**Remote control fighting toy robot**

**Who and why**
- Children of 8 and up, who duel with two robots. Our brand sells them online. Most returns are toys that arrive broken or break in the first week.
- This brief covers one robot. Its 2.4 GHz remote is a separate job.

**Play**
- It drives at 0.5 m/s or more on indoor hard floors, and turns on the spot.
- It punches by swinging its upper body, round and round without limit, at one turn a second or more. It must not tip itself over, however the arms are set.
- A square hit of at most 4 N on the chest knocks the head off. The robot then stays still until a child puts the head back, with one hand.
- The arms are set by hand, and keep their pose when a punch is stopped. One forearm carries a shield that pulls off.
- It plays sounds.

**Limits**
- Height up to 230 mm, head on and arms lowered; width over the wheels up to 200 mm.
- Mass up to 750 g with cells.
- Power: four AA cells (IEC LR6, 14.5 x 50.5 mm), 6 V.

**Abuse and safety**
- It survives parcel handling, and a fall of 0.8 m on to a hard floor.
- A blocked wheel or a held arm does no damage.
- EN 71-1 and IEC 62115. The battery cover opens only with a tool, and any screw stays with it.

**Volume and cost**
- 60,000 robots a year.
- Factory cost of 12 euros or less, without remote and cells.

**Maker**
- A plastics toy factory with hand assembly.
- Tools should open in one direction; each sideways-moving tool piece needs a good reason.
- No soldering on the final line.

**Design reasoning**

## What a punch has to do

At the 750 g limit the robot weighs 7.4 N. It must move at 0.5 m/s, and its upper body must turn once a second.

The hard case is the punch. The waist may push with only about 0.1 N m, so that a held arm does no harm. At a fist 160 mm from the waist axis that is 0.10 / 0.16 = 0.6 N, too little to trip a chest release of 2 to 3 N. The swing has to do it. Two arms of about 135 g together, at a radius of 100 mm and 75 rpm (7.85 rad/s), hold ½ x 0.135 x 0.1² x 7.85² = 42 mJ. Pushing the chest in by 2.5 mm against 3 N takes 7.5 mJ. A swung fist wins, and one that the waist merely presses doesn't, which suits the game.

## Two wheels, and rollers that only steady it

Four driven wheels would have to scrub sideways to turn on the spot. With a wheelbase of 90 mm and friction of 0.5 that takes 0.5 x 7.4 x 0.045 = 0.17 N m, or 0.065 N m at the wheels of each side. That is twice the 0.03 N m that I rate one small gearmotor for.

So there are two driven wheels, 74 mm across, and four free rollers of 10 mm. The front rollers touch the floor. The rear pair hangs 1 mm clear, which keeps weight on the wheels; the price is that the robot can rock by 1.3 degrees.

## One gear train, used three times

The cost aim rules out bought gearboxes and ball bearings. Each axis has a size 130 brushed motor (12,500 rpm free, 3.6 mN m stalled) and moulded spur gears of module 0.5. The wheels turn through 10:36, 10:36 and 10:46, which is 59.6:1. The estimate at the axle is 0.15 N m stalled, and 150 rpm at 0.03 N m: 15.7 rad/s x 37 mm = 0.58 m/s.

The waist can't use that ratio. It would turn at 210 rpm unloaded. With both arms forward, their mass lies about 65 mm ahead of the waist axis. Its pull of 0.135 x 0.065 x 22² = 4.2 N acts about 130 mm up and shifts the load by some 90 mm on a robot of 6 N. The front rollers stand 43 mm ahead of the axle. One more stage of 10:22 makes it 131:1 and 95 rpm free, and the shift falls to 19 mm. Under load I expect 75 rpm.

All three trains share one pinion and one compound gear, so six compound gears come from one mould. The gears between motor and output turn on pressed steel pins. The 4 mm axles run in greased bores of the ABS gear plate and cover. At half the robot's weight the cover's bore carries 6.4 N over 4 x 7 mm, or 0.23 MPa. That is low enough to try plain bores, but their wear in ABS has to be tested. The two gearboxes are the same pieces turned by half a turn, and four long screws clamp both drive motors between them.

## A waist that turns for ever

Cells or electronics in the torso would need sliding contacts, and would lift 92 g of cells above the wheels. Everything electrical therefore stays in the base, and no wire crosses the waist.

Stalled, the waist motor could put about 0.3 N m on the output, which is 26 N on a tooth at 11.5 mm radius. A child who twists the torso could add any amount. So the last gear is a nylon drum in which a three-armed acetal spider ratchets. It should slip at about 0.10 N m one way and 0.11 the other, or 9 to 10 N on the tooth. Drum and spider must stay dry, as grease would lower that torque.

The axis leans 16.5 degrees forward. The hollow acetal shaft is held low down by a screwed saddle in the torso, and near its top by a rib.

## Knocking the head off without electricity

A solenoid would need power across the waist. A mechanical catch needs none. The chest plate is screwed to a sprung acetal slider, whose hook holds the chin by 1.2 mm. The plate can travel 2.5 mm, so the hook is free halfway.

An ejector spring in the waist shaft then throws the head. If it gives 3.5 N falling to 2.3 N over 8 mm, that is 23 mJ, enough to lift a 19 g head by about 120 mm before friction. The head's post runs in rails, and its round tail runs down into the shaft, so a push on the crest shouldn't jam it.

The plunger under the tail carries a 2 mm steel rod, which reaches down through the shaft to a leaf switch in the base. With the head off, the switch puts the motor bridges to sleep.

## Arms that stay where they are put

Once a punch is stopped, the waist goes on pushing with up to 0.7 N about 100 mm from the shoulder, which is 0.07 N m. The blow itself, at 3 N, can briefly reach 0.3 N m, and 0.4 N m on a chest that takes the brief's full 4 N. An O-ring under a saddle holds the shoulder's root, at an estimated 0.25 N m. The hinge has ribs, 44 to the turn, and an acetal leaf, good for about 0.42 N m, plus a second O-ring. The leaf is 1.3 mm thick on seats 14.4 mm apart and bends 0.55 mm: a strain of 6 x 1.3 x 0.55 / 14.4² = 2.1%, at the low end of the 2 to 4% that handbooks allow acetal in frequent use. At 0.9 mm it would hold only 0.42 x (0.9 / 1.3)³ = 0.14 N m, and give way under a blow.

The elbows are rigid, which saves two joints but limits the poses. The shield sits on a 5 mm peg in a soft TPE ring, so it should lever off before the peg is overloaded. Its blades are soft PVC.

## Shells that open front and back

At 60,000 a year every plastic piece is moulded. Outer shells are ABS with 1.8 mm walls, for toughness at low cost. Base, torso, head, shoulders and fists are each split into a front and a rear half, so that bosses, ribs and armour all draw in one direction. Screws go in from behind. Slides remain only where a feature lies across, such as the roller pin holes and the bore of the waist shaft.

The coil springs are wound wire, and the pins and axles are cut and headed from wire. The battery contacts are stamped.

## Cells, board and leads

Four cells stand side by side at 14.7 mm pitch in the back of the base. The door hooks behind the sill with two tabs and has one M2 screw. A nylon washer on the screw's neck keeps it in the door.

One board carries the radio, sound and three motor bridges. Each motor has a resettable fuse that holds 0.35 A and opens at a stall of about 1 A; the supply has one of 1.5 A. The power switch carries only a gate signal. Leads are soldered within their units and end in plugs that face the open rear, so the final line only pushes plugs in.

## Building and mending it

The wheel drive is built as one unit, with an anvil behind the axles while the wheels are pressed on. It goes into the base front, then the neck with the waist drive; both are plugged in before the rear shell closes. The torso front takes the catch, both arms and the waist shaft under screwed saddles, so the torso back goes on with nothing loose. Head, shield, cells and door come last. For repair, the same screws open it from behind, but the glued shoulder ridges must be prised off before the torso parts.

## Check against the brief

One change called for below is not yet in the model: firmer shoulder roots.

- **Speed:** met by calculation at 6 V, 0.58 m/s loaded against 0.5. It turns on the spot.
- **Upper body:** 75 rpm loaded, 1.25 turns a second where one is asked, without limit. By calculation, met at 6 V; both speeds on worn cells have to be measured.
- **Not tipping:** to be tested. With both arms straight ahead I estimate only 7 mm of margin at 95 rpm. If that proves too little, the front rollers must move forward.
- **Head release:** estimated at 2 to 3 N, under 4 N; to be tested, as is refitting with one hand. The stop with the head off is built in.
- **Arms and shield:** on paper the holding torque exceeds the waist's steady push. The peak of a blow is 4 N x 0.1 m = 0.4 N m, as a chest may take the brief's full 4 N. The hinge's leaf, at an estimated 0.42 N m, is too close to call, and the root holds only 0.25 N m, so a hard punch can shift an arm: missed. Before release, both must be shown to hold more than 0.4 N m, with a thicker leaf if need be, and must still let a child set the arms. The root's ring and its squeeze have to be worked out by trial, as rubber slackens under lasting pressure; arms and shield are then to be tested.
- **Sound, remote:** the speaker is fitted. The 2.4 GHz receiver belongs on the board, whose chips the model leaves out, and the controller's program, sounds included, is still to be written; range to be tested.
- **Height:** met, about 201 mm with the head up on its ejector, 194 mm latched; 230 mm is allowed.
- **Width over the wheels:** met, 174 mm over the spikes, of at most 200 mm.
- **Mass:** met. The budget is 612 g with cells; adding up the pieces points nearer 670 g, still under 750 g.
- **Cells:** met, four AA, 6 V. The 14.7 mm pitch clears 14.5 mm cells, and the bay's 57.8 mm takes their 50.5 mm with contacts and springs.
- **Fall and parcel:** to be tested. The long wheel spikes are soft and should bend, but their glued joint may suffer, as may the arms, which stand out further.
- **Blocked wheel or held arm:** fuses and clutch are there; to be tested.
- **EN 71-1, IEC 62115:** the door needs a tool and keeps its screw. The rest is to be tested, the spikes above all. A child can fall on one, and in ABS it wouldn't give way, so the wheel caps are moulded in the soft PVC of the blades, spikes, claws and all; their glued joint to the wheel is to be tested.
- **Volume:** moulded, headed, wound and stamped pieces suit 60,000 a year; mould cavities and hours of hand assembly have yet to be worked out.
- **Tools:** met, as each slide left makes a working feature that lies across. Sunk fields in the base's sides would take slides for looks alone, so they are left out, at the price of plainer sides.
- **Final line:** met, plugs and no soldering.
- **Cost:** not costed, so the 12 euros stay open until pieces and assembly are priced. Shared gears, plain bores, brushed motors and rigid elbows serve it.

design.py (build123d, millimetres) builds the pieces and their assembly, and ends with product, the parts list, where each made piece names the folder of its shop programs. Its other words: bodies: what moves as one, the first standing still; joins: how the copies of a body hold; joints: a tree, each at 0 in the pose drawn; stops: copies that meet at the end of a range; couples: gears, screws, belts and cables; followers: pushed along until they touch; rolls: how it runs on the floor; springs: their two ends; cables: drawn only; order: each copy with the way it comes from, and how far; show: about six seconds of the product at work; along: threaded on before the wire is fixed; bends: pressed aside as the other moves; yearly: how many are made in a year; spec: the ratings, loads, sizes and flows of such a product; turn: leaves its place by turning; drives: what moves each axis; tools: tool points with their payload. Part 1 of 4:

FILE: design.py
"""Remote-controlled fighting robot: two driven wheels, a spinning torso, posable arms, a shield, and a head that a blow on the chest throws off."""

import math
from functools import cache

from build123d import *


# ---- Mouldings and screws
WALL = 1.8  # outer shells
THIN = 1.5  # inner mouldings and trims
RIB = 1.3  # at its top
DRAFT = 1
CORE_DRAFT = 0.6  # ribs, bosses and bores
SHUT_DRAFT = 3  # the edges of notches, along which cavity and core shut on each other
CORNER_R, ROOT_R = 0.9, 0.6  # inside corners of the shells, and of ribs, pockets and inner mouldings
FRONT, REAR = -1, 1  # the side of the parting, along y
SIDES = (1, -1)  # the robot's left and right, along x
PILOT = {2.2: 1.8, 2.6: 2.1}  # tapping screw: its hole
HEAD_D = {2.2: 4.2, 2.6: 4.9}
SPIGOT = 1  # a screw boss enters its mate so far
SEAT = 2.6  # from the end of a boss to the screw's head
PIN_D, PIN_CHAMFER = 2, 0.3  # knurled pins for gears and rollers
PRESS, PIN_PRESS = 0.04, 0.02  # a shaft, and a knurled pin, is so much larger than its moulded hole

# ---- Base: x across, y to the rear, z up from the floor
HULL_X, BAND_X, HULL_DRAFT = 38.3, 40, 0.8
FLOOR_Z, BAND_Z, DECK_Z = 2.5, 64, 79
FRONT_PROFILE = [(5, -5), (-31.6, -5), (-37.2, 61), (-35.4, 63.3), (-31.7, 82), (5, 82)]
BACK_Y, BACK_LEAN = 39.2, 4  # the back wall at the foot of the door
COLLAR_R, COLLAR_Z = 35, 87.6
COLLAR_LUGS = [(-5, 5), (20.5, 23.5), (29, 31)]
SKIRT = [(0, 84), (32.1, 84), (29, 95.4), (0, 95.4)]
NOSE = [(4.5, -30, 79), (9.4, -34.6, 64), (9.4, -36, 61), (5.4, -34, 37), (1.6, -32, 14), (3.4, -35, 78.3), (6.9, -38.4, 63), (5.8, -38.6, 56), (1.6, -37.9, 50), (1.6, -36.9, 37), (0.7, -34.2, 14.5)]
NOSE_PLATE = [(6.8, 54.6), (1.7, 51.1), (1.7, 37.3), (3.6, 36.4), (5.2, 37.6), (6.2, 42.6)]  # raised on each side of the nose
BROW_BAR, SILL = (10.2, 36, 61.6, 62.8), (21, 3.4, 13.4)  # over each window: x, x, z, z; between the feet: half width, z, z
BRACE = [(9.2, 33.4), (12.6, 33.6), (27.6, 21.4), (24.6, 19.6), (9.2, 30.6)]  # raised on each leg of the cross
GILLS, GILL = (11.4, 15), [(0, 71), (1.6, 71), (3, 66), (1.4, 66)]
BADGE = (28, 56.6, 7.4, 4.4)  # sunk in the panel: x, z, long, high
WINDOWS = [[(10.6, 60.4), (34.8, 60.4), (34.8, 22.5), (30, 22.5), (14, 35.3), (13.5, 37.5), (6.9, 42.3)], [(5.7, 35.6), (7.6, 34.8), (7.8, 29), (22, 19.4), (19, 14.6), (2.4, 14.6)]]
GRILLE, GRILLE_FACE = [(1.3, 72), (4.1, 62.8), (2.6, 60)], [(-38.9, 59), (-38.8, 63), (-36.8, 73)]
GRILLE_ROOM = [(0.8, 69.6), (2.9, 62.9), (2.1, 61.1)]
GRILLE_LINES = [(61.9, 2.8), (64, 3), (66.1, 2.4), (68.2, 1.7)]  # height, half length
NOSE_VENTS = [[(2.7, 75), (3.8, 75.3), (5.4, 70), (4.3, 69)], [(6, 60), (7.1, 60.4), (6.5, 56.8), (5.4, 56.2)]]
PANEL = [(21, 13), (23.4, 19.6), (35.3, 20.8), (35.3, 61.6), (18.5, 62), (16, 69), (11.4, 74.4), (4, 76.2)]
PANEL_T = 1.3
ROLLER_X, ROLLER_Y, ROLLER_Z = 29.5, {FRONT: -42.6, REAR: 44}, {FRONT: 5, REAR: 6}  # the rear pair is 1 clear of the floor, so that the wheels keep their grip
ROLLER_D, ROLLER_W, FORK_W, ROLLER_PIN_L, ROLLER_PIN_IN = 10, 2.4, 3.2, 10, 4.3
FOOT = {
    FRONT: [(20.4, -31, 2.9), (37.7, -31, 2.9), (20.4, -32, 14), (24.5, -32.4, 18.6), (37.5, -32.4, 18.6), (24.8, -35, 18), (37, -35, 18), (24.6, -44.5, 3.2), (35.4, -44.5, 3.2), (25.2, -46.2, 4.8), (34.8, -46.2, 4.8), (25.4, -45.8, 8.6), (34.6, -45.8, 8.6), (26.2, -43.6, 11.6), (34, -43.6, 11.6)],
    REAR: [(22, 37, 3), (37.5, 37, 3), (22, 37, 10.6), (37.5, 37, 10.6), (24, 46, 3.2), (35.6, 46, 3.2), (24.4, 47.6, 4.8), (35.2, 47.6, 4.8), (24.4, 47.4, 7.6), (35.2, 47.4, 7.6), (24, 45, 9.8), (35.6, 45, 9.8)],
}
FOOT_PLATE = [(27, -33, 17.4), (33, -33, 17.4), (27.2, -33, 18.9), (32.8, -33, 18.9), (27.3, -35.6, 18.6), (32.7, -35.6, 18.6), (28.2, -43.8, 12.5), (31.8, -43.8, 12.5), (28, -42, 11.4), (32, -42, 11.4)]
BASE_SCREW = (11.5, 33, -20.5)  # x, z, and y where the bosses meet
COLLAR_SCREW = (30.3, 82.8)
NECK_RIB = (26.4, 66.5)  # x, and z of its lower edge
CRADLE_X, CRADLE_Z = 11.4, {FRONT: 77.6, REAR: 76}  # ribs that keep the neck from pitching on its trunnions
RAMP = [(8.3, 22, 96), (8.2, 28.5, 95.8), (8.1, 35.6, 92.6), (8.1, 37, 87.4), (8, 43.8, 79.6), (8, 43.4, 78), (8.3, 22, 77.7)]
RAMP_RIVET, RAMP_TAB = (4, 94.2), (2.5, 88.6, 92)  # the rivets run out toward the parting
SILL_RELIEF = [[(15, 3.6), (22.4, 3.6), (22.4, 10.2), (15, 10.2)], [(2.6, 3.6), (3.6, 3.6), (5.6, 10.2), (4, 10.2)]]  # carries on the door's
RAMP_POCKET = [(20, 70), (40.4, 70), (40.4, 80.6), (35.2, 86.8), (34, 91.4), (28, 93.8), (20, 93.8)]

# ---- Battery bay for four AA cells (IEC LR6, 14.5 x 50.5) and its door
CELL_D, CELL_L, CELL_PITCH = 14.3, 50.3, 14.7
BAY_X, BAY_Y, BAY_Z = 30.2, 22.8, (17, 74.8)  # half width, floor, ends
CELL_Y = BAY_Y + 7.25
CONTACT_T, CONTACT_H, CONTACT_R, CONTACT_GAP, CONTACT_BACK = 0.5, 12, 0.6, 1.1, 0.5
PIP_D, PIP_H, BARB = 4, 0.6, [(0, 3.6), (0.6, 6.4), (0, 7)]  # a plus pole reaches the pip, a flat minus pole stops on the ribs
TAG = (3.2, 4.6, 1)  # wide, long, eye
DOOR_Z = 11
DOOR = [(36.1, 0), (36.1, 52), (37.5, 53.5), (37.5, 65.8)]  # across, up
DOOR_TAB_X, DOOR_SCREW, DOOR_SEAT = 15, 71, 1.6  # the screw up from the door's foot
CAPTIVE_D, CAPTIVE_L, CAPTIVE_NECK, CAPTIVE_HOLE = 2, 8, (1.4, 5.2), 2.4  # M2, necked
RETAINER_D, RETAINER_ID, RETAINER_T, RETAINER_ROOM = 4, 1.5, 0.5, 1.2  # a washer on its neck keeps it in the door (IEC 62115)
INSERT_D, INSERT_L, INSERT_DEEP = 3, 4, 3.6  # brass, M2; the loosened screw's thread lies in front of it
DOOR_PAD, DOOR_PAD_H, DOOR_TREAD, DOOR_GRIP = [(7.5, 16), (13.5, 23), (13.5, 54), (8, 62)], 4.4, range(23, 55, 4), (60, 62, 64)
DOOR_RELIEF = [  # outline, height, bevel
    ([(14.5, 31), (35.6, 20.6), (35.6, 1), (9, 1), (9, 5), (31, 5), (31, 20.4), (14.5, 28.4)], 0.6, 0.5),
    ([(1.6, 13.5), (1.6, 5.5), (4.2, 5.5), (4.2, 9.7), (3.2, 11), (3.2, 13.5)], 0.4, 0.2),
    ([(4, 1), (6, 1), (11.6, 15), (8, 15)], 0.6, 0.6),
    ([(18, 6.6), (28, 6.6), (28, 8), (18, 8)], 0.5, 0.2),
]
DOOR_FIELD, DOOR_FIELD_DEEP = [(29, 28.8), (39, 24.6), (39, 53), (29, 52)], 0.7  # sunk in each edge
DOOR_RIBS = (24, 48)  # keep the cells in the bay
DOOR_STUDS = [(21.5, 23), (26.5, 20.3), (19, 16.5), (23.5, 13.5), (28, 10.5)]

# ---- Board, speaker and leads
BOARD_W, BOARD_H, BOARD_T, BOARD_R = 66, 36, 1.2, 1.5
BOARD_Y, BOARD_Z = -27.4, 25  # its underside, its middle
BOARD_EAR = (16, 64)  # rises on each side of the speaker: x of its inner edge, z of its top
BOARD_SCREW, BOARD_HOLES = (19.5, 27), (2.5, 6)  # for its screws, and for the bosses of the base
BOARD_REST = (24.6, 47, 60)  # a rib of the panel in front of each ear: x, z, z
# The sockets open to the rear, over the wheel gearboxes or between them: x, z
SOCKETS = {"right": (3.5, 33.5), "left": (-3.5, 33.5), "waist": (-21, 59), "head": (-28.8, 59), "speaker": (-28.8, 50.5), "switch": (29, 59), "supply": (21, 59)}
PH, XH = (2, 5.9, (-2.8, 1.7), 6, 8), (2.5, 7.4, (-3.4, 2.35), 7, 9.8)  # JST, two poles: pitch, length, sides, height, height with the plug
SPEAKER_D, SPEAKER_Y, SPEAKER_Z = 28, -29.5, 59.5
WIRE_D, SUPPLY_WIRE_D = 1.1, 1.3  # 26 and 22 AWG
CLIPS_X, CLIP_Z, CLIP_H = (-10, 10), 65, 3  # on the back of the bay, for the plus lead

# ---- Gears: 10:36, 10:36 and 10:46, and ahead of these 10:22 at the waist
MODULE, PRESSURE_ANGLE, SHIFT, BACKLASH, ADDENDA = 0.5, 20, 0.3, 0.06, (0.9, 1.05)  # of pinions and of wheels
MOTOR_ADDENDUM = 0.7  # a motor's pinion passes through the hole for the motor's boss
PINION_TEETH, STEP_TEETH, WHEEL_TEETH, OUTPUT_TEETH = 10, 22, 36, 46
PINION_L, WHEEL_W, STEP_L, COMPOUND_L, OUTPUT_W = 4.5, 2, 5, 6, 3
STAGE = 3.5  # from one compound gear to the next, along their pins
END_PLAY = 0.15
STEP_CENTRES, FIRST_CENTRES, LAST_CENTRES = (MODULE * (PINION_TEETH + teeth) / 2 + 0.05 for teeth in (STEP_TEETH, WHEEL_TEETH, OUTPUT_TEETH))
GEAR_PIN_L, GEAR_BOSS_D = 12, 3.9
PIN_PLAY = 0.2  # a pin is set by the plate that it is pressed in; the hole for its other end only backs it
MOTOR_D, MOTOR_FLATS, MOTOR_L, MOTOR_BOSS, MOTOR_SHAFT, MOTOR_TAB = 20.1, 15.1, 25, 6.1, 9, 6.6  # size 130

# ---- Wheel drive: z outward along the axle from the middle of the base, y up
AXLE_Z, AXLE_D, AXLE_ENDS = 37, 4, (16.4, 54.4)  # its inner end stands out of the gear plate, so that an anvil backs it when the wheel is pressed on
PLATE_Z, COVER_Z, GEAR_Z, OUTPUT_Z = 17, 35, 23.2, 29.6
GEAR_PLATE = [(20.6, -32), (20.6, 8), (13, 14.8)]
POSTS = [(16.8, 5), (17, -29.2)]
DOWEL_SLOT = 0.5  # the cover's second dowel is free by so much along the line to the first
DRIVE_MOTOR = (-8.3, -19.8)
AXLE_BOSS_D, AXLE_BOSS_Z, COVER_PEG = 12.4, 39.7, (0, -17)
WHEEL_R, TREAD, TREAD_BLOCKS = 37, (43, 52.4), 24
WHEEL_HUB = (6.4, 40.2)  # between wheel and base: across, from
HUB_D, HUB_GRIP = 8, 45  # inside the wheel; the bore leads the axle in, and grips it from here on
CAP_R, CAP_Z, SPIKE_Z = 20, 62.6, 87
CAP_TURN = {1: 37, -1: -40}
CLAW = [(11.8, 2.6, 67), (18.8, 2.6, 65), (15.5, 3.6, 66), (12.6, 2, 76), (18.2, 2, 76), (15.5, 2.9, 76), (13.4, 1, 80), (16, 1, 80)]

# ---- Waist and torso: z up the waist axis from where it passes 85 above the floor
LEAN, WAIST_Y, WAIST_Z = 16.5, 3.3, 85
NECK_R, NECK_Y, NECK_Z = 25.5, -1.5, (-12, 12.5)
NECK_SCREW, TRUNNION_D = (22.3, 147), 4.4  # radius and angle of one of the two
PARTITION, PARTITION_T = [(-24, 13.2), (10.7, 13.2), (17.7, 6.2), (25, 6.2)], 1.5  # parts the power switch and its leads from the gears
LEAD_SLOT = (33, 20, 3.6)  # in the plate's rim: angle, from this radius, wide
WAIST_MOTOR, WAIST_GEAR_Z = (6.6, -16.3), -8.8
STEP_R, STEP_Z, FIRST_R = 19.1, -9.3, 14.6  # the step gear and the first compound gear from the waist axis
MOTOR_POSTS, BAR_T = [(-3.7, -20), (14, -5.3)], 2
SHAFT_D, JOURNAL_D, SPRING_SEAT, SHAFT_TOP = 6.4, 12, 8.5, 57
SHAFT_SQUARE, SHAFT_CLAMP_X = (21.8, 28), 9.8
CLUTCH_Z, CLUTCH_R, CLUTCH_NOTCHES, CLUTCH_ARM, CLUTCH_NOSE = (0.6, 6.2), 9, 12, 1.25, 0.6  # the drum stays inside the roots of its gear's teeth
SPIDER_GATE_R, GATE_GROOVE = 5.2, (1.8, 0.5)  # the spider's gate runs over a groove in the drum's floor: wide, deep
CLUTCH_RAMPS = (65, 15)  # the flank that pulls an arm, and the one that pushes it
SWITCH_Y, SWITCH_Z, SWITCH_HOLES, SWITCH_TRAVEL = 22, 8, 16.5, 3
LEAF_X, LEAF_Y, LEAF_Z, LEAF_ROOT, LEAF_GAP, LEAF_T = -15, 3.5, -15.6, 4.5, 0.8, 0.1
TORSO_Z, DECK_FRONT, DECK_REAR = 13.5, 67.3, 76.8
BELT_R, BELT_Y, BELT_Z, BELT_X, BELT_PEG, BELT_BLOCKS = 33.6, -5.5, (14.2, 26.2), 27, (12, 18.5), 20
SHOULDER_X, SHOULDER_Z, SOCKET_X = 71.3, 62, 48
SOCKET, RIVET_AT = [(37, 22), (40, 21), (SOCKET_X, 13.4)], (43, 16.2)  # x, radius
SOCKET_BACK = 39.4
TORSO_SCREWS = [(38.6, 77.5), (30.4, 18.7)]
CHEST = [(20.4, -26.7, DECK_FRONT), (20.4, -31, 60), (20.4, -32.4, 48), (20.4, -30.5, 27.6), (20.4, 18, DECK_FRONT), (20.4, 18, 27.6)]
NAPE = [(26, -7, DECK_REAR - 0.2), (26, -13, 67), (26, -13, 50), (26, 17.5, DECK_REAR - 0.4), (26, 17.5, 50)]
MOUND = [(13, -30, 60.4), (18.2, -30, 53.4), (19.6, -30, 41), (17, -32, 27), (7.2, -39.8, 56.8), (11.7, -40.6, 51.8), (11.6, -40.6, 42.6), (6.4, -40.6, 27)]
TRUNK = [(31, -20, 18), (36, -20, 58), (31, 13, 18), (36, 13, 58)]
HIPS = [(27.5, -26.4, 14), (32.4, -24.4, 14), (27.5, -26.4, 28), (32.4, -24.4, 28), (34.4, -4, 14), (34.4, -4, 28), (27.5, 17.4, 14), (34, 15, 14), (27.5, 17.4, 28), (34, 15, 28)]
RUMP = [(6.7, 29.5, 37.2), (6.7, 28, 27.6), (14, 19, 41.6), (17, 19, 27.6)]
RUMP_LIP = (27, 11.5, 26, 30.5)  # its floor ends blunt on the waist's cone: radius, half width, from, to
PAULDRON = [(20.1, -24, 48), (20.1, -24, 73.5), (20.1, -14.5, 84.6), (20.1, -4, 86.8), (38, -24, 48), (38, -24, 73.5), (38, -14.5, 84.6), (38, -4, 86.8), (40, -22, 48), (40, -22, 72.5), (40, -13.5, 82.8), (40, -4, 85),
            (20.1, 6, 86.7), (20.1, 16, 82), (20.1, 16, 48), (38, 6, 86.7), (38, 15, 81), (39.6, 14, 48), (39.6, 14, 74)]
PECTORAL = [(19.6, -32, 52.4), (22.6, -36.2, 50.4), (35.7, -36.8, 50.4), (39.6, -33.5, 52.3), (41, -22, 52.5), (22.6, -36, 40), (35, -36.4, 40), (39, -32.6, 40), (22.4, -32.2, 28.4), (33.1, -32.2, 28.4), (37, -28.5, 28.4), (19.8, -28.5, 27.4), (36.4, -23, 27.2),
            (36.4, 14, 27.4), (39.4, 14, 52), (19.8, 14, 52), (19.8, 14, 27.4)]
FLANK_RIB = [(40.9, 0, 46), (40.6, 4, 46), (37.9, 0, 28.5), (37.8, 0.9, 28.5), (39, 0, 46), (39, 4, 46), (36.4, 0, 28.5), (36.4, 0.9, 28.5)]  # under each socket
PILLAR = [(20, 26.4, 57), (35.8, 26.4, 57), (23.2, 29.8, 52.8), (34.6, 29.8, 52.8), (23, 28.4, 38.4), (35, 28.4, 38.4), (22.8, 23.8, 31), (35, 23.8, 31), (20, 19, 28), (35.8, 19, 28)]
FIN = [(20.1, 26.5, 50), (35.6, 26.5, 50), (20.1, 26.5, 83.3), (35.6, 26.5, 83.3)]
HORN = [(21, 26, 83), (35.2, 26, 83), (24.2, 37.6, 82.8), (32.2, 37.6, 82.8), (22.6, 37.4, 80), (33.8, 37.4, 80), (22.4, 36.4, 77.2), (34, 36.4, 77.2), (21, 26, 77), (35.2, 26, 77)]
HORN_HOLLOW = [(24.6, 78.2), (31.8, 78.2), (31, 81.4), (25.4, 81.4)]
DOME_Z, DOME, DOME_PADS = 56, [(0, 0), (18.2, 0), (18, 18), (15.3, 26), (11, 31), (0, 31)], [(12.6, 17), (19.7, 17), (19.5, 19), (16.5, 26.3), (12.6, 30.4)]
RIDGE_X, RIDGE_W = 30.1, 6
RIDGE = [(-20.3, 77.9), (-21.6, 80.2), (-14.3, 89.2), (-3, 90.3), (4, 90.2), (19.5, 84.6), (19.5, 83.6), (12.7, 83.7), (6, 86.8), (0, 87), (-4, 86.9), (-14.5, 84.7)]
VENT_AT, TRIM_PEGS = (29.7, -24, 53), (5, 14)  # the seam of 0.5 under the vent takes the stub of its gate
VENT, VENT_ARC = [(7.6, 0), (8.2, 6), (7, 17.5), (4.2, 20.5)], (29, 19.3, 2.5)  # radius of its face, about y and z
BACK_VENT_AT, LOUVRES = (28.3, 26.5, 57.2), (11.4, 13.2, 15, 16.8)
BACK_VENT = [(4.6, 0, 0), (5.2, 0, 13), (4.8, 0, 19.4), (3.8, 3.4, 0.2), (4, 11, 10), (3.9, 11.7, 16.6), (3.6, 10, 19.1)]

# ---- Chest plate, catch and ejector
PLATE = [(5, 54.3), (8.6, 50.6), (8.6, 42.8), (3.8, 30.4)]
PLATE_Y, TRIP = (-42.6, -38.2), 2.5
CATCH_Y, CATCH_Z, CHEST_MEET = (-23.4, -21), 42, -31
HOOK_W, HOOK_Y, HOOK_Z = 3.4, -25.2, (70.7, 76.2)
HOOK_LEAD = (1, 2)  # on each side of its tip, which turns the chin's slot on to it: wide, high
DECK_SLOT_W = 7  # at the parting, under the head; it narrows toward the hook
GUIDE_X, GUIDE_Z, GUIDE_D, GUIDE_Y = 10.5, 50.5, 3, (-4, 22)  # the catch's pins, from the sleeves' mouths to their tips
LIFT = 8
POST_W, POST_Z, STOP_Z, POST_RAILS = 8, 58, 55, (3, 5.6)  # the rails run from the rib at STOP_Z to the deck
TAIL_D, TAIL_Z, TAIL_WEB = 7.6, 38, 2  # the post's lower end, which runs in the waist shaft
PLUNGER_D, PLUNGER_COLLAR, PLUNGER_L = 7.2, 1.6, 10
ROD_D, ROD_L, ROD_Z, ROD_HEAD = PIN_D, 55, -10.6, (3.4, 1)  # a latched head pushes the leaf 1 past closing

# ---- Head, as clicked down on the torso
HEAD_Y, HEAD_TOP, HEAD_SCREW_Z = -1.5, 104.6, 98.6
SKULL_R, SKULL_Y, SKULL_Z = 16.6, -11, 87.6
BROW = [(6.9, -17.6, 104.2), (9.4, -11, 104.5), (9.6, -19, 99), (14, -10, 96), (9, -19, 90), (14, -10, 90)]
NOSE_GUARD = [(5.2, -22.6, 101.8), (4.2, -28.1, 97), (4, -28.1, 93.6), (5, -20, 93.6), (5.6, -18, 102)]
CHEEK = [(5.6, -27.6, 88), (10.4, -25.4, 88.4), (15.3, -19.2, 89.8), (16.9, -8, 91), (10.4, -27.2, 77), (16, -20.2, 77), (16.9, -8, 77)]
JAW = [(10.8, -27.8, 73.6), (10.9, -28, 82.4), (16.5, -20.4, 75.4), (16.5, -20.4, 84), (17.2, -8, 76), (17.2, -8, 87)]
CHIN = [(4, -28.6, 90), (5.3, -26, 90), (4.1, -32.4, 84), (4.1, -33.4, 75.6), (4.1, -30.2, 68.8), (5.4, -30, 82), (5.4, -30.6, 75), (5.3, -27, 68.8)]
CHIN_Y, CHIN_Z = -24, 68.7
CHIN_SLOT_W = 4.3  # at the hook, under the chin; it widens toward the rear
THROAT = [(7, -21.5, 68), (12.6, -17, 68), (7, -21.5, 80), (12.6, -17, 80)]
VISOR_T = 1.2
VISOR = [(3.4, 93.2), (5.6, 95.4), (11.1, 96.8), (12, 93.4), (9.4, 90.6), (5.6, 89.6), (4.6, 90.4)]
HELMET = [(9.8, HEAD_Y, HEAD_TOP), (14.6, HEAD_Y, 96.4), (17.2, HEAD_Y, 88.6), (16.8, HEAD_Y, 77.4), (7.7, 31.7, 104), (12, 38, 97.4), (13.6, 33.4, 84.6), (13.2, 33, 95), (12, 14, 77.7)]
HELMET_PANEL, HELMET_LEDGE = [(6.4, 97), (9, 85)], (9, 77.9, 81, 22)  # raised on its back; under it: half width, z, z, y
TEMPLE = [(13.6, -9.5, 92.4), (13, -9.5, 97.4), (17.4, -7, 93), (17.4, -7, 96.6), (18.1, -2.5, 89.6), (18.1, -2.5, 96.6), (12, -2.5, 99), (13, -2.5, 88.6)]
EAR_Y = HEAD_Y + 0.5  # the seam behind the temple takes the stub of the ear's gate
EAR = [(18.2, EAR_Y + 0.1, 89.6), (18.2, EAR_Y + 0.1, 96.6), (11, EAR_Y, 99.6), (11, EAR_Y, 87.4), (16, 30, 91.4), (15.2, 34, 97.2), (11, 34.4, 98.4), (11, 30.6, 89.6)]
CREST = [(6.9, -17.2, 103.4), (8.2, -1.6, 103.4), (4, -10.4, 109.8), (4.5, -2, 110)]
CREST_TAIL, CHANNEL = [(5, -4, 102), (4.8, 31, 102), (4.6, -4, 106.8), (4.6, 30.6, 104.3)], (5.1, 1.2)  # half width, deep
CREST_HORN = [(3, -4.4, 107), (5.6, -4.4, 107), (3, -1.8, 107), (5.6, -1.8, 107), (3.7, -2.9, 111), (4.5, -2.9, 111), (3.7, -2.1, 111), (4.5, -2.1, 111)]

# ---- Arm: the hinge lies along y, the link hangs toward -z, +x is outward
WAIST_TURN, ROOT_RAISED, ARM_OUT = -1.5, {1: 21.5, -1: 22.5}, 51
ARM_RANGE = {1: (11, 169), -1: (11, 148)}  # from end to end of the slot; on the right until the shield meets the torso
HOUSING_R, HOUSING_Y, STUB_R, STUB_JOURNAL_R = 14, 19, 9.8, 7.5
DISC_R, DISC_Y, SLOT_Y, PIVOT_D = 12.5, 2.6, 2.8, 10
DISC_FILLET = 0.4  # where the disc meets the bar, clear of the housing's rim
DISC_RIBS, DISC_RIB = 44, (1, 0.6)  # to the turn; wide, high
FIRST_RIB = ARM_OUT + 180 / DISC_RIBS
CLICK_L, CLICK_W, CLICK_T, CLICK_SPAN = 16, 5, 1.3, 14.4  # the leaf that drops between the ribs
CLICK_X, CLICK_NOSE = -13.5, (0.3, DISC_R - 0.55)
RING_D, ROOT_RING_D, RING_CORD, RING_SQUEEZE = 10, 12, 2, 0.45  # O-rings 10 x 2 and 12 x 2
RING_X, ROOT_SEAT, ROOT_CLAMP_W, ROOT_SCREW = 33, 2.6, 5.4, 11.6  # a saddle squeezes the root ring on to a rib of the front shell
LINK = [(9.7, -12, -6), (10.1, DISC_Y, -6), (9.8, 9.6, -6), (9.7, -12, -31), (10.1, DISC_Y, -32), (9.8, 6.6, -39)]
LINK_ROWS, LINK_NODE_D = (-10, -18.4, -27.2, -35.8), 2.8  # the ribs across its back
LINK_POCKET = [(-8.4, 9, -36.5), (8, 9, -36.5), (4.6, 9, -45), (-9.4, 9, -45), (-8, -10.2, -36.8), (5.4, -10.2, -36.8), (0.6, -16, -44), (-8.8, -16, -44)]
LINK_PILOT, TENON_WEB = 8, (-7.3, -2.7, -45.7)
ELBOW_AT, ELBOW_TURN = (-4.6, -12.7, -47.3), (-48.5, 15, 6)  # the elbow is rigid

# ---- Forearm: z up its axis from the upper studs, +x outward, -y the thumb's side
TENON, TENON_Z = [(7.4, -8.4), (9.4, 0), (7.4, 8.4)], -9
TENON_TIP = [(7.2, -8.2, TENON_Z + 2), (9.2, 0, TENON_Z), (7.4, 8.4, -4)]
BARREL_R, BLOCK, CUFF_PLAY = 18.2, [(17, 9.6), (23, 8.6), (25, 6.6)], 0.4
BARREL_RAMP = [(7.2, -16.2, -31.8), (5, -19.6, -31.7), (4.6, -17.3, -20)]  # rises to the lower cuff, in front and behind
CUFF_R, UPPER_CUFF, LOWER_CUFF, LOWER_STUDS = 21.7, (-9.4, 6.6), (-47, -32), -39.2
STUD_D, STUD_H, STUDS, CUFF_SEAT = 7, 2.9, 8, 20
WELL_RIM, CUFF_NOTCH = (7.6, 1.2), (18, 2.4)  # round the screw: across, high; in the edge over every other stud: half angle, bevel
STUD_BACK, CORNER_POCKET = 19, [(11.6, 12.4), (14.2, 14.9), (18.8, 12.8), (19.6, 8.6), (16, 7.6)]
PEG_Z, PEG_D, PEG_X = -6.8, 5, (28.3, 34.5)
PEG_CORE, PEG_FILLET = 1.6, 0.6
WRIST, WRIST_FLANGE = [(4.5, 7), (8.5, 0), (4.5, -7)], 2.2
PALM = [(19.8, -38), (19.6, -67.4), (6.4, -68), (-12.2, -59), (-14.4, -38)]
OUTER_FINGER = [(17.6, -56), (17.4, -68.2), (9.4, -73), (-2, -73.8), (-11.6, -70.4), (-12.6, -56)]
INNER_FINGER = [(19.3, -56), (19.2, -69), (10.4, -74.8), (-1.6, -76), (-12.2, -72), (-13.2, -56)]
KNUCKLES = [((-1, -73.7), (-0.6, -75.8)), ((10.2, -72.5), (11.2, -74.2))]  # creases of the outer and of the inner finger
CREASES = {FRONT: [[(5.4, -62.2), (11, -63.9), (18.4, -65.6)], [(9.6, -63.6), (14.4, -70.4)]], REAR: [[(5.4, -62.2), (10, -63.4), (18.4, -65.6)]]}  # from the grip to the knuckles
THUMB, THUMB_HOLLOW = [(-6, -40), (-8.4, -60), (-12, -64.8), (-17.2, -62.6), (-17.6, -53), (-14, -40)], [(-13.4, -49), (-13.4, -61.8), (-15.8, -61), (-16.1, -53.4), (-15.1, -49)]
GRIP = [(-6, -53.2), (0.2, -52.8), (5.4, -61.8), (0.4, -65), (-5, -64.2), (-7.2, -58.6)]
FIST_Y, FIST_SCREW = 16.8, (11.2, -57)

# ---- Shield: z outward from its rim
SHIELD_X, SHIELD_TURN, SPOKES = 26, -15, 7
RING = [(44.5, 2), (44.3, 5), (39.4, 11.4), (35.6, 12), (35.2, 7), (36.9, 7), (37.2, 9.9), (38.4, 9.7), (42.5, 4.4), (42.7, 2)]
SHIELD_DOME = (26, 12.4, 21.8)  # radius, from, to
BOSS_R, RAY_R = 14.5, 21
BUSH_D, BUSH_NOSE_D, BUSH_Z, BUSH_GRIP = 9.4, 7.6, (3.4, 7.4), 0.3  # a soft ring grips the peg, and lets the shield lever off under a blow
BLADE = [(40, 15.5), (47, 17.4), (53.6, 9), (56.2, -6), (56.2, -21.4), (54.8, -31.6), (53, -35.6), (51, -32), (47.2, -25.4), (39, -16), (38, 0)]
BLADE_Z, BLADE_CROWN = 3, (42.6, 0)
BLADE_LEVELS = [(0, 1), (2.4, 0.92), (4.8, 0.7), (6.6, 0.44), (7.4, 0.26)]  # height, and size of the outline there
BLADE_PEGS, BLADES = [(42.2, 2.6), (42.1, -4)], 4


# ---------------------------------------------------------------- Features that the pieces share


def tan(degrees):
    return math.tan(math.radians(degrees))


def polar(radius, degrees, centre=(0, 0)):
    return centre[0] + radius * math.cos(math.radians(degrees)), centre[1] + radius * math.sin(math.radians(degrees))


def bearing(a, b):
    return math.degrees(math.atan2(b[1] - a[1], b[0] - a[0]))


def apex(a, from_a, b, from_b, way):
    """The point at these distances from a and b."""
    base = math.dist(a, b)
    return polar(from_a, bearing(a, b) + way * math.degrees(math.acos((base**2 + from_a**2 - from_b**2) / (2 * base * from_a))), a)


def rect(u0, u1, v0, v1):
    return [(u0, v0), (u1, v0), (u1, v1), (u0, v1)]


def flip(points, side=-1):
    return [(side * p[0], *p[1:]) for p in points]


def both(half):
    return half + flip(half[::-1])


def inset(outline, by):
    """The outline with every edge moved inward."""
    ring = list(zip(outline, outline[1:] + outline[:1]))
    way = math.copysign(1, sum(a[0] * b[1] - b[0] * a[1] for a, b in ring))
    normals = [polar(way, bearing(a, b) + 90) for a, b in ring]
    return [tuple(p[k] + by * (m[k] + n[k]) / (1 + m[0] * n[0] + m[1] * n[1]) for k in (0, 1)) for p, m, n in zip(outline, normals[-1:] + normals, normals)]


def stroke(line, wide):
    """The outline of a band along a line of points."""
    normals = [polar(1, bearing(a, b) + 90) for a, b in zip(line, line[1:])]
    mitres = [[(m[k] + n[k]) / (1 + m[0] * n[0] + m[1] * n[1]) for k in (0, 1)] for m, n in zip(normals[:1] + normals, normals + normals[-1:])]
    left, right = ([(x + s * u * wide / 2, y + s * v * wide / 2) for (x, y), (u, v) in zip(line, mitres)] for s in SIDES)
    return left + right[::-1]


def dome(r, base, top):
    """Rim, a point between, and pole of a spherical cap."""
    high = top - base
    ball = (r**2 + high**2) / (2 * high)
    return [(r, base), (r / 2, top - ball + math.copysign(math.sqrt(ball**2 - r**2 / 4), high)), (0, top)]


def spot(axis, point, along):
    """A point of a sketch square to the axis; its two numbers are the other coordinates, in the order x, y, z."""
    k = "XYZ".index(axis)
    return Vector(*point[:k], along, *point[k:])


def tiers(axis, outline, levels):
    """An extrusion whose sides step, lean or are chamfered: each level is (place along the axis, inset)."""
    rings = [[spot(axis, p, along) for p in inset(outline, by)] for along, by in levels]
    sides = [(a[k - 1], a[k], b[k], b[k - 1]) for a, b in zip(rings, rings[1:]) for k in range(len(outline))]
    return Solid(Shell([Face(Wire.make_polygon(corners)) for corners in (rings[0], rings[-1], *sides)])).fix()


def prism(axis, outline, root, tip, draft=DRAFT):
    """A drafted extrusion: the outline holds at the root, and narrows toward the tip."""
    return tiers(axis, outline, [(root, 0), (tip, abs(tip - root) * tan(draft))])


def rod(axis, centre, root, tip, d, draft=CORE_DRAFT):
    """A round boss or hole, d across at the root, which narrows toward the tip."""
    plane, length = Plane(spot(axis, centre, root), z_dir=spot(axis, (0, 0), tip - root)), abs(tip - root)
    return Solid.make_cone(d / 2, d / 2 - length * tan(draft), length, plane) if draft else Solid.make_cylinder(d / 2, length, plane)


def turned(axis, profile, centre=(0, 0), arcs=()):
    """A profile of (radius, place along the axis), revolved; the points numbered in arcs are the middles of arcs."""
    with BuildPart() as body:
        with BuildSketch(Plane.XZ):
            with BuildLine():
                for k, (point, following) in enumerate(zip(profile, profile[1:] + profile[:1])):
                    if k in arcs:
                        ThreePointArc(profile[k - 1], point, following)
                    elif k + 1 not in arcs:
                        Line(point, following)
            make_face()
        revolve(axis=Axis.Z)
    return Plane(spot(axis, centre, 0), x_dir=(1, 0, 0) if axis != "X" else (0, 1, 0), z_dir=spot(axis, (0, 0), 1)).location * body.solid()


def facets(corners, wall=0, open_to=None):
    """A faceted block through its corners. With wall: the room inside it, which stays open toward that direction."""
    with BuildPart() as block:
        ConvexPolyhedron(corners)
    solid = block.solid()
    for face in solid.faces() if wall else ():
        if not open_to or face.normal_at().dot(Vector(open_to)) < 0.9999:
            solid = solid.split(Plane(face).offset(-wall), keep=Keep.BOTTOM)
    return solid


def armour(corners, side, wall=0, parting=0):
    """A faceted block of a shell, carried down with draft to the parting, which lies square to y."""
    feet = [(x + u * abs(y - parting) * tan(CORE_DRAFT), parting, z + v * abs(y - parting) * tan(CORE_DRAFT)) for x, y, z in corners for u in SIDES for v in SIDES]
    return facets([c for c in corners if (c[1] - parting) * side > 0] + feet, wall, (0, -side, 0))


def pillow(outline, side, deep, corner, edge, wall=0):
    """A drafted block with round corners and edges, which stands on the parting. With wall: the room inside it."""
    with BuildPart() as block:
        with BuildSketch(Plane.XZ) as base:
            Polygon(*inset(outline, wall), align=None)
            fillet(base.vertices(), corner - wall)
        extrude(amount=deep - wall, taper=DRAFT)
        if edge > wall:
            fillet(block.faces().sort_by(Axis.Y)[0].edges(), edge - wall)
    return block.part if side == FRONT else block.part.mirror(Plane.XZ)


def cove_section(point, faces, radius):
    """The round between two faces of a room, at a point of their edge. It is sunk a little into both walls."""
    a, b = (face.normal_at(point) for face in faces)
    out, slant = (a + b).normalized(), math.cos(math.radians(a.get_angle(b) / 2))
    corner = point + out * 0.02 / slant
    first, middle, last = (corner - out * radius / slant + way * radius for way in (a, out, b))
    return Wire([Edge.make_three_point_arc(first, middle, last), Edge.make_line(last, corner), Edge.make_line(corner, first)])


def cove(edge, meeting, radius):
    """The round along an edge. It runs on into a wall that it meets, and stops short of a rib's free end."""
    faces, ends = meeting[edge], []
    if edge.is_closed:
        return Solid.revolve(Face(cove_section(edge @ 0.5, faces, radius)), 360, Axis(edge.arc_center, edge.normal()))
    for end, way in ((edge @ 0, -(edge % 0)), (edge @ 1, edge % 1)):
        branches = [other for face in faces for other in face.edges() if min((other @ t - end).length for t in (0, 1)) < 0.01]
        walled = all(face.normal_at(end).dot(way) > -0.005 for other in branches for face in meeting[other] if face not in faces)
        ends.append(way * (ROOT_R if walled else -0.1))
    if edge.geom_type == GeomType.LINE:
        return Solid.extrude(Face(cove_section(edge @ 0.5, faces, radius)).translate(edge @ 0 + ends[0] - edge @ 0.5), edge @ 1 + ends[1] - edge @ 0 - ends[0])
    steps = max(4, round(edge.length / 4))
    first, *between, last = (cove_section(edge @ (k / steps), faces, radius) for k in range(steps + 1))
    return Solid.make_loft([first.translate(ends[0]), *between, last.translate(ends[1])])


def is_corner(edge, faces, radius):
    """Whether two faces of a room meet in a sharp inside corner, and are wide enough for its round."""
    a, b = (face.normal_at(edge @ 0.5) for face in faces)
    if edge.length < 5 or not 55 < a.get_angle(b) < 140:
        return False
    feet = [edge @ 0.5 + (n * a.dot(b) - m).normalized() * radius * tan(a.get_angle(b) / 2) for n, m in ((a, b), (b, a))]
    return all(face.distance_to(foot) < 0.2 for face, foot in zip(faces, feet))


def faces_by_edge(room):
    meeting = {}
    for face in room.faces():
        for edge in face.edges():
            meeting.setdefault(edge, []).append(face)
    return meeting


def inside_corners(room, radius, mouth):
    """The sharp edges of a room, but for those in the plane at which it is open."""
    return [edge for edge, faces in faces_by_edge(room).items() if len(faces) == 2 and abs(mouth.to_local_coords(edge @ 0.5).Z) > 0.01 and is_corner(edge, faces, radius)]


def eased(room, radius, mouth=Plane.XZ):
    """A plain room with its inside corners filleted."""
    return room.fillet(radius, inside_corners(room, radius, mouth))


def coved(room, radius, mouth=Plane.XZ):
    """A room whose inside corners run out into steps and facets, with a round along each."""
    meeting = faces_by_edge(room)
    return room.cut(*(cove(edge, meeting, radius) for edge in inside_corners(room, radius, mouth)))


def half_space(side, parting=0):
    return prism("Y", rect(-200, 200, -200, 200), parting, parting + 200 * side, 0)


def cut(*solids):
    add(list(solids), mode=Mode.SUBTRACT)


def keep(solid):
    add(solid, mode=Mode.INTERSECT)


def around(solid, count, start=0, axis=(0, 0, 1)):
    return [Location((0, 0, 0), axis, start + 360 * k / count) * solid for k in range(count)]


def screw_post(at, d, meet, root):
    """The boss in a front shell that a screw cuts its thread in."""
    return rod("Y", at, meet + SPIGOT, root, 2 * d + 0.2, -CORE_DRAFT)


def screw_spigot(at, d, meet):
    """The end of that boss, where it stands out of the parting."""
    return rod("Y", at, meet + SPIGOT, meet - 0.5, 2 * d + 0.1, 0)


def screw_pilot(at, d, meet, deep=7.4, draft=0):
    return rod("Y", at, meet + SPIGOT, meet + SPIGOT - deep, PILOT[d] + deep * tan(draft), draft)


def screw_tube(at, d, meet, root):
    """The hollow boss in a rear shell, at whose bottom the screw's head lies."""
    return rod("Y", at, meet, root, HEAD_D[d] + 2.8, -CORE_DRAFT)


def screw_well(at, d, meet, mouth):
    return rod("Y", at, meet + SEAT, mouth, HEAD_D[d] + 0.4, -CORE_DRAFT)


def screw_web(at, side, toward):
    """Ties a boss into the corner beside it."""
    (x, z), (u, v) = at, toward
    return prism("Y", rect(x - u * RIB / 2, x + u * 8, z - v * RIB / 2, z + v * 8), 0, 45 * side, -CORE_DRAFT)


def screw_way(at, d, meet):
    """The socket for the front shell's boss, and the hole for the shank."""
    return rod("Y", at, meet - 0.1, meet + SPIGOT, 2 * d + 0.4, 0), rod("Y", at, meet, meet + SEAT + 0.1, d + 0.3, 0)


def gear_face(teeth, addendum=None):
    """Involute teeth, one of them on +x; pinions are shifted out, and wheels in."""
    shift, pitch = (SHIFT if teeth == PINION_TEETH else -SHIFT), MODULE * teeth / 2
    base, root, tip = pitch * math.cos(math.radians(PRESSURE_ANGLE)), pitch - MODULE * (1.25 - shift), pitch + MODULE * ((addendum or ADDENDA[teeth != PINION_TEETH]) + shift)
    involute = lambda r: math.degrees(math.sqrt(max((r / base) ** 2 - 1, 0)) - math.acos(min(base / r, 1)))
    half = lambda r: math.degrees((MODULE * (math.pi / 2 + 2 * shift * tan(PRESSURE_ANGLE)) - BACKLASH) / (2 * pitch)) + involute(pitch) - involute(r)
    radii = (root, (max(root, base) + tip) / 2 - 0.1, tip)
    edges = []
    for k in range(teeth):
        up, down, following = ([polar(r, 360 * n / teeth + way * half(r)) for r in radii] for n, way in ((k, -1), (k, 1), (k + 1, -1)))
        edges += [Edge.make_three_point_arc(*up), Edge.make_line(up[2], down[2]), Edge.make_three_point_arc(*down[::-1]), Edge.make_line(down[0], following[0])]
    return Face(Wire(edges))


def gear_train(centres, output):
    """The turns at which the gears at these centres, from the motor on, mesh with the output gear at its turn."""
    turns, inward = [output], [(0, 0), *centres[::-1]]
    for a, b, teeth in zip(inward, inward[1:], (OUTPUT_TEETH, WHEEL_TEETH, WHEEL_TEETH, STEP_TEETH)):
        turns.append(bearing(a, b) + 180 + (180 - (turns[-1] - bearing(a, b)) * teeth) / PINION_TEETH)
    return turns[:0:-1]


# ---------------------------------------------------------------- Places

BACK = lambda z: BACK_Y + (z - DOOR_Z) * tan(BACK_LEAN)
REAR_PROFILE = [(-5, -5), (BACK(-5), -5), (BACK(82), 82), (-5, 82)]
DOOR_PLACE = Plane((0, BACK_Y, DOOR_Z), x_dir=(-1, 0, 0), z_dir=(0, 1, -tan(BACK_LEAN))).location * Pos(0, 0, -WALL)
CAPTIVE = Plane((DOOR_PLACE * Pos(0, DOOR_SCREW, DOOR_SEAT)).position, z_dir=(0, 1, 0)).location  # under the door screw's head
CELLS_X = [(k - 1.5) * CELL_PITCH for k in range(4)]
DRIVE = {s: Plane((0, 0, AXLE_Z), x_dir=(0, s, 0), z_dir=(s, 0, 0)).location for s in SIDES}
DRIVE_FIRST = apex((0, 0), LAST_CENTRES + 1, DRIVE_MOTOR, FIRST_CENTRES, 1)
DRIVE_SECOND = apex((0, 0), LAST_CENTRES, DRIVE_FIRST, FIRST_CENTRES, -1)
NECK = Pos(0, WAIST_Y, WAIST_Z) * Rot(LEAN, 0, 0)
TORSO = NECK * Rot(0, 0, WAIST_TURN)
WAIST_STEP = apex((0, 0), STEP_R, WAIST_MOTOR, STEP_CENTRES, -1)
WAIST_FIRST = apex((0, 0), FIRST_R, WAIST_STEP, FIRST_CENTRES, -1)
WAIST_SECOND = apex((0, 0), LAST_CENTRES, WAIST_FIRST, FIRST_CENTRES, -1)
NECK_SCREWS = [polar(s * NECK_SCREW[0], NECK_SCREW[1], (0, NECK_Y)) for s in SIDES]
WAIST_OUTPUT_Z = CLUTCH_Z[0] - OUTPUT_W
TRUNNION_Y = NECK_Z[0] * tan(LEAN) - WAIST_Y / math.cos(math.radians(LEAN))  # on the parting of the base
TRUNNION_Z = (NECK * Pos(0, TRUNNION_Y, NECK_Z[0])).position.Z
HEAD = TORSO * Pos(0, 0, LIFT)
ROOT = {s: TORSO * Pos(s * SHOULDER_X, 0, SHOULDER_Z) * Rot(-ROOT_RAISED[s], 0, 0) for s in SIDES}
HOUSING = {s: ROOT[s] * Rot(0, 90 - 90 * s, 0) for s in SIDES}
ARM = {s: ROOT[s] * Rot(0, -s * ARM_OUT, 0) for s in SIDES}
ELBOW = {s: Pos(s * ELBOW_AT[0], *ELBOW_AT[1:]) * Rot(ELBOW_TURN[0], s * ELBOW_TURN[1], s * ELBOW_TURN[2]) for s in SIDES}
FOREARM = {s: ARM[s] * ELBOW[s] for s in SIDES}
SLEEVE = {s: FOREARM[s] * Rot(0, 0, 90 - 90 * s) for s in SIDES}  # pieces that serve both arms
SHIELD = FOREARM[-1] * Plane((-SHIELD_X, 0, PEG_Z), x_dir=(0, -1, 0), z_dir=(-1, 0, 0)).location * Rot(0, 0, SHIELD_TURN)


# ---------------------------------------------------------------- Base


def front_slab(wall):
    """All that lies so far behind the front face."""
    return prism("X", inset(FRONT_PROFILE, wall), -60, 60, 0)


def neck_plane(z):
    """All that lies below that height on the waist axis."""
    return NECK * prism("Z", rect(-60, 60, -60, 60), z - 60, z, 0)


def bay_block(wall, top=BAY_Z[1]):
    return prism("Y", rect(-BAY_X - wall, BAY_X + wall, BAY_Z[0] - wall, top), BAY_Y - wall, 50, -CORE_DRAFT)


@cache
def base_body(side, wall=0):
    """Hull, band, collar and skirt of one half of the base; with wall, the room inside."""
    profile = inset(FRONT_PROFILE, wall) if side == FRONT else inset(REAR_PROFILE, wall and wall + WALL)
    slab = lambda x, z0, z1: prism("Y", inset(rect(-x, x, z0, z1), wall), 0, 50 * side, HULL_DRAFT)
    bevel = lambda x: [(-x, 1.5), (1.5 - x, 0), (x - 1.5, 0), (x, 1.5)] if side == FRONT and not wall else [(-x, 0), (x, 0)]
    collar = rod("Z", (0, 0), 60, 90, 2 * (COLLAR_R - wall), 0) & slab(45, 68 if wall else DECK_Z - 1.5, COLLAR_Z)
    with BuildPart() as body:
        add([slab(x, z0, z1) & tiers("X", profile, bevel(x)) for x, z0, z1 in ((HULL_X, FLOOR_Z, BAND_Z + 8), (BAND_X, BAND_Z, DECK_Z))])
        add(collar & half_space(REAR, wall - 32.4) if wall else collar)
        add(turned("Z", [(r and r - wall, z) for r, z in SKIRT]) & slab(45, 70, SKIRT[2][1] - 0.2) & neck_plane(NECK_Z[1] - 0.3 - wall))
        if wall and side == REAR:
            cut(bay_block(wall * THIN / WALL, DECK_Z - 2 * WALL + wall * 0.9))
    return body.part


@cache
def base_notches(side):
    """Openings at the parting: the neck and its trunnions, the axle bosses and the pegs of the gear covers."""
    neck = NECK * rod("Z", (0, NECK_Y), -1, 18, 2 * NECK_R + 0.4, 0) & prism("Y", rect(-40, 40, 84, 99), 0, 40 * side, 3)
    return neck, rod("X", (0, TRUNNION_Z), -NECK_RIB[0] - 3, NECK_RIB[0] + 3, TRUNNION_D + 0.1, 0), *(rod("X", at, 34 * s, 42 * s, d + 0.2, 0) for s in SIDES for at, d in (((0, AXLE_Z), AXLE_BOSS_D), ((0, AXLE_Z + COVER_PEG[1]), 4)))


def roller_hole(side, s, reach=2):
    return rod("X", (ROLLER_Y[side], ROLLER_Z[side]), s * (ROLLER_X - ROLLER_PIN_IN), s * (HULL_X + reach), PIN_D - PIN_PRESS, 0)

def roller_fork(side, s):
    """The slot for a roller, which is open above at the rear."""
    top = ROLLER_Z[side] + ROLLER_D / 2 + 0.5 if side == FRONT else DOOR_Z
    return prism("Y", rect(s * ROLLER_X - FORK_W / 2, s * ROLLER_X + FORK_W / 2, 0, top), ROLLER_Y[side] - side * (ROLLER_D / 2 + 0.6), 52 * side, -CORE_DRAFT)


def foot_pockets(side):
    """Core out the roots of the front forks."""
    return [prism("Y", flip(rect(23.6, 35.2, 5, 15), s), -28, -35.6, 6) for s in SIDES] if side == FRONT else []


def neck_cradle(side):
    """Two ribs that bear on the neck housing, high above its trunnions."""
    housing = NECK * rod("Z", (0, NECK_Y), NECK_Z[1], 2 * NECK_Z[0], 2 * (NECK_R - 0.25), -CORE_DRAFT)
    return [(prism("Y", flip(rect(CRADLE_X, CRADLE_X + RIB, CRADLE_Z[side], 99), s), 15 * side, 40 * side, -0.5) & base_body(side, WALL / 2)) - housing for s in SIDES]


def base_shell(side, bosses):
    """What both halves of the base have: the shell with collar lugs, roller forks and the ribs that carry the neck."""
    x, z = NECK_RIB
    lugs = [flip(rect(x0, x1, DECK_Z - 1.2, COLLAR_Z - 0.6), s) for x0, x1 in COLLAR_LUGS[side == REAR :] for s in SIDES[: 1 + (x0 > 0)]]
    with BuildPart() as room:
        add([base_body(side, WALL), *foot_pockets(side)])
        cut(*(prism("Y", flip(rect(x, x + RIB, z, DECK_Z - 1), s), 0, 43 * side, -0.5) for s in SIDES))
        add(coved(room.part, CORNER_R), mode=Mode.REPLACE)
        cut(*bosses, *(screw_web((s * COLLAR_SCREW[0], COLLAR_SCREW[1]), side, (s, 1)) for s in SIDES))
    with BuildPart() as shell:
        add(base_body(side))
        add([prism("Y", lug, 10 * side, 40 * side, CORE_DRAFT) & rod("Z", (0, 0), 70, 90, 2 * COLLAR_R + 3, 0) for lug in lugs])
        add([prism("Y", flip(rect(COLLAR_R - 1.5, COLLAR_R + 2.4, DECK_Z - 1, COLLAR_Z + 2), s), 0, 2.8 * side, 3) for s in SIDES] + [facets(flip(FOOT[side], s)) for s in SIDES])
        add(facets(both(NOSE if side == FRONT else RAMP)))
        cut(room.part)
        cut(*(feature(side, s) for feature in (roller_fork, roller_hole) for s in SIDES), *base_notches(side))
        add(neck_cradle(side))
    return shell.part


def front_windows():
    return [prism("Y", outline, -30, -40, -DRAFT) for outline in [both(GRILLE)] + [flip(half, s) for half in WINDOWS + NOSE_VENTS for s in SIDES]]


def make_base_front():
    x, z, meet = BASE_SCREW
    collar, board = ([(s * u, v) for s in SIDES] for u, v in (COLLAR_SCREW, BOARD_SCREW))
    bosses = [screw_post((s * x, z), 2.6, meet, -40) for s in SIDES] + [screw_post(at, 2.2, 0, -30) for at in collar] + [screw_post(at, 2.2, BOARD_Y - SPIGOT, -40) for at in board]
    with BuildPart() as shell:
        add(base_shell(FRONT, bosses))
        add([facets(flip(FOOT_PLATE, s)) for s in SIDES] + [prism("Y", flip(BRACE, s), -33, -38, 3) & (front_slab(-0.6) - front_slab(0.5)) for s in SIDES] + [screw_spigot(at, 2.2, 0) for at in collar])
        half, low, high = SILL
        add([prism("Y", flip(NOSE_PLATE, s), -35, -40, 3) & Pos(0, -0.5, 0) * facets(both(NOSE)) for s in SIDES] + [prism("Y", flip(rect(*BROW_BAR), s), -35.2, -37.4, 3) for s in SIDES])
        add(prism("Y", rect(-half, half, low, high), -31, -36, 3) & (front_slab(-0.4) - front_slab(0.5)))
        cut(*front_windows(), *(prism("Y", [(s * (u + du), v) for du, v in GILL], -33, -38, 0) - front_slab(0.4) for u in GILLS for s in SIDES))
        cut(*(screw_pilot((s * x, z), 2.6, meet) for s in SIDES), *(screw_pilot(at, 2.2, 0) for at in collar), *(screw_pilot(at, 2.2, BOARD_Y - SPIGOT, 5.9) for at in board))
    return shell.part


def door_recess():
    """The room for the door, and for its tongue in the ramp."""
    return DOOR_PLACE * (prism("Z", inset(both(DOOR), -0.2), 0, 8, -BACK_LEAN - DRAFT) + prism("Z", rect(-4.9, 4.9, 60, DOOR_SCREW + 4.6), 0, 8, -BACK_LEAN - DRAFT))


@cache
def bay():
    """The battery bay, with the ribs that part the cells and hold the contacts."""
    rib = lambda x0, x1, z0, z1, high=CONTACT_H: prism("Y", rect(x0, x1, z0, z1), BAY_Y - 1, BAY_Y + high, 0.5)
    with BuildPart() as room:
        add(eased(bay_block(0).cut(*(rib(k * CELL_PITCH - RIB / 2, k * CELL_PITCH + RIB / 2, 41, 66, 4) for k in (-1, 0, 1))), ROOT_R, Plane.XZ.offset(-50)))
        keep(prism("X", REAR_PROFILE, -40, 40, 0))
        ribs = []
        for end, way, posts in ((BAY_Z[0], 1, (-2, 0, 2)), (BAY_Z[1], -1, (-2, -1, 1, 2))):
            for k in posts:  # T-ribs hold the ends of the contacts
                x = k * CELL_PITCH
                ribs += [rib(x - 0.7 - 2 * (k == -2), x + 0.7 + 2 * (k == 2), end - way, end + way * 1.6), rib(x - 2.4, x + 2.4, end + way * (CONTACT_BACK + CONTACT_T - PRESS), end + way * 2.15)]
            ribs += [rib(x + s * 2.8, x + s * 4.2, end - way, end + way * CONTACT_BACK) for x in CELLS_X for s in SIDES]
        cut(*ribs)
    return room.part


def base_wells():
    x, z, meet = BASE_SCREW
    return [w for s in SIDES for w in (screw_well((s * x, z), 2.6, meet, BAY_Y + 1), screw_well((s * COLLAR_SCREW[0], COLLAR_SCREW[1]), 2.2, 0, 30))]


def door_pilot():
    """The insert is pressed on to the floor of its hole, down a wider mouth; the screw's washer lies in front of it."""
    r, seat, wide, step = INSERT_D / 2, -DOOR_SEAT - INSERT_DEEP, RETAINER_D / 2 + 0.15, -DOOR_SEAT - RETAINER_ROOM
    return CAPTIVE * turned("Z", [(0, 0), (wide + 0.05, 0), (wide, step), (r + 0.25, step), (r + 0.2, seat + 0.4), (r, seat), (r, seat - INSERT_L), (0, seat - INSERT_L)])


def lead_clips():
    """Pairs of ribs that pinch the plus lead."""
    back = BAY_Y - THIN
    return [prism("Y", rect(x - 2, x + 2, CLIP_Z + s * SUPPLY_WIRE_D / 2, CLIP_Z + s * (SUPPLY_WIRE_D / 2 + RIB)), back + 0.2, back - CLIP_H, CORE_DRAFT) for x in CLIPS_X for s in SIDES]


def door_windows():
    """The door's tabs pass through these and hook behind the sill."""
    return [prism("Y", rect(s * DOOR_TAB_X - 4.3, s * DOOR_TAB_X + 4.3, DOOR_Z - 3.4, DOOR_Z + 4.1), 30, 42, CORE_DRAFT) & prism("X", inset(REAR_PROFILE, WALL - 0.03), -40, 40, 0) for s in SIDES]


def tag_slots():
    return [prism("Y", rect(x - 1.9, x + 1.9, BAY_Z[1] - 1.3, BAY_Z[1] - 0.1), BAY_Y - 2, BAY_Y + 0.1, 0) for x in CELLS_X[::3]]


def make_base_rear():
    x, z, meet = BASE_SCREW
    collar = [(s * COLLAR_SCREW[0], COLLAR_SCREW[1]) for s in SIDES]
    with BuildPart() as shell:
        add(base_shell(REAR, [screw_tube(at, 2.2, 0, 30) for at in collar]))
        add([screw_tube((s * x, z), 2.6, meet, BAY_Y - 0.5) for s in SIDES])
        fillet([edge for edge in shell.edges(Select.NEW).filter_by(GeomType.CIRCLE) if edge.center().Y > 0], CORNER_R)
        add(prism("Y", rect(-4.4, 4.4, DECK_Z - 0.5, DOOR_Z + DOOR_SCREW + 3.6), 33.6, 45))  # the seat of the door's tongue
        half, low, high = RAMP_TAB
        add([rod("Y", (s * RAMP_RIVET[0], RAMP_RIVET[1]), 28.6, 33.2, 2, 2) for s in SIDES] + [prism("Y", rect(-half, half, low, high), 35.3, 37.6, 3), *lead_clips()])
        add([prism("Y", flip(outline, s), 38, 42, 3) & prism("X", inset(REAR_PROFILE, -0.6), -40, 40, 0) for outline in SILL_RELIEF for s in SIDES])
        cut(door_recess(), bay(), prism("Y", both([(3, 85), (3, DECK_Z - 1.6), (6.4, DECK_Z - 1.6), (6.4, 92.6)]), 26, 42, CORE_DRAFT) & prism("X", RAMP_POCKET, -9, 9, 0))
        cut(*base_wells(), door_pilot(), *door_windows(), *tag_slots(), *(way for s in SIDES for way in screw_way((s * x, z), 2.6, meet)), *(way for at in collar for way in screw_way(at, 2.2, 0)))
    return shell.part


def grille_slab(wall):
    """All that lies so far behind the grille's face."""
    return prism("X", [(-30, 55), *((y + wall, z) for y, z in GRILLE_FACE), (-30, 75)], -9, 9, 0)


def grille_block(wall=0):
    """The closed grille, which stands in the nose; with wall, the room behind it."""
    return prism("Y", both(GRILLE_ROOM) if wall else inset(both(GRILLE), 0.05), -30, -40, 0.5) & grille_slab(wall)
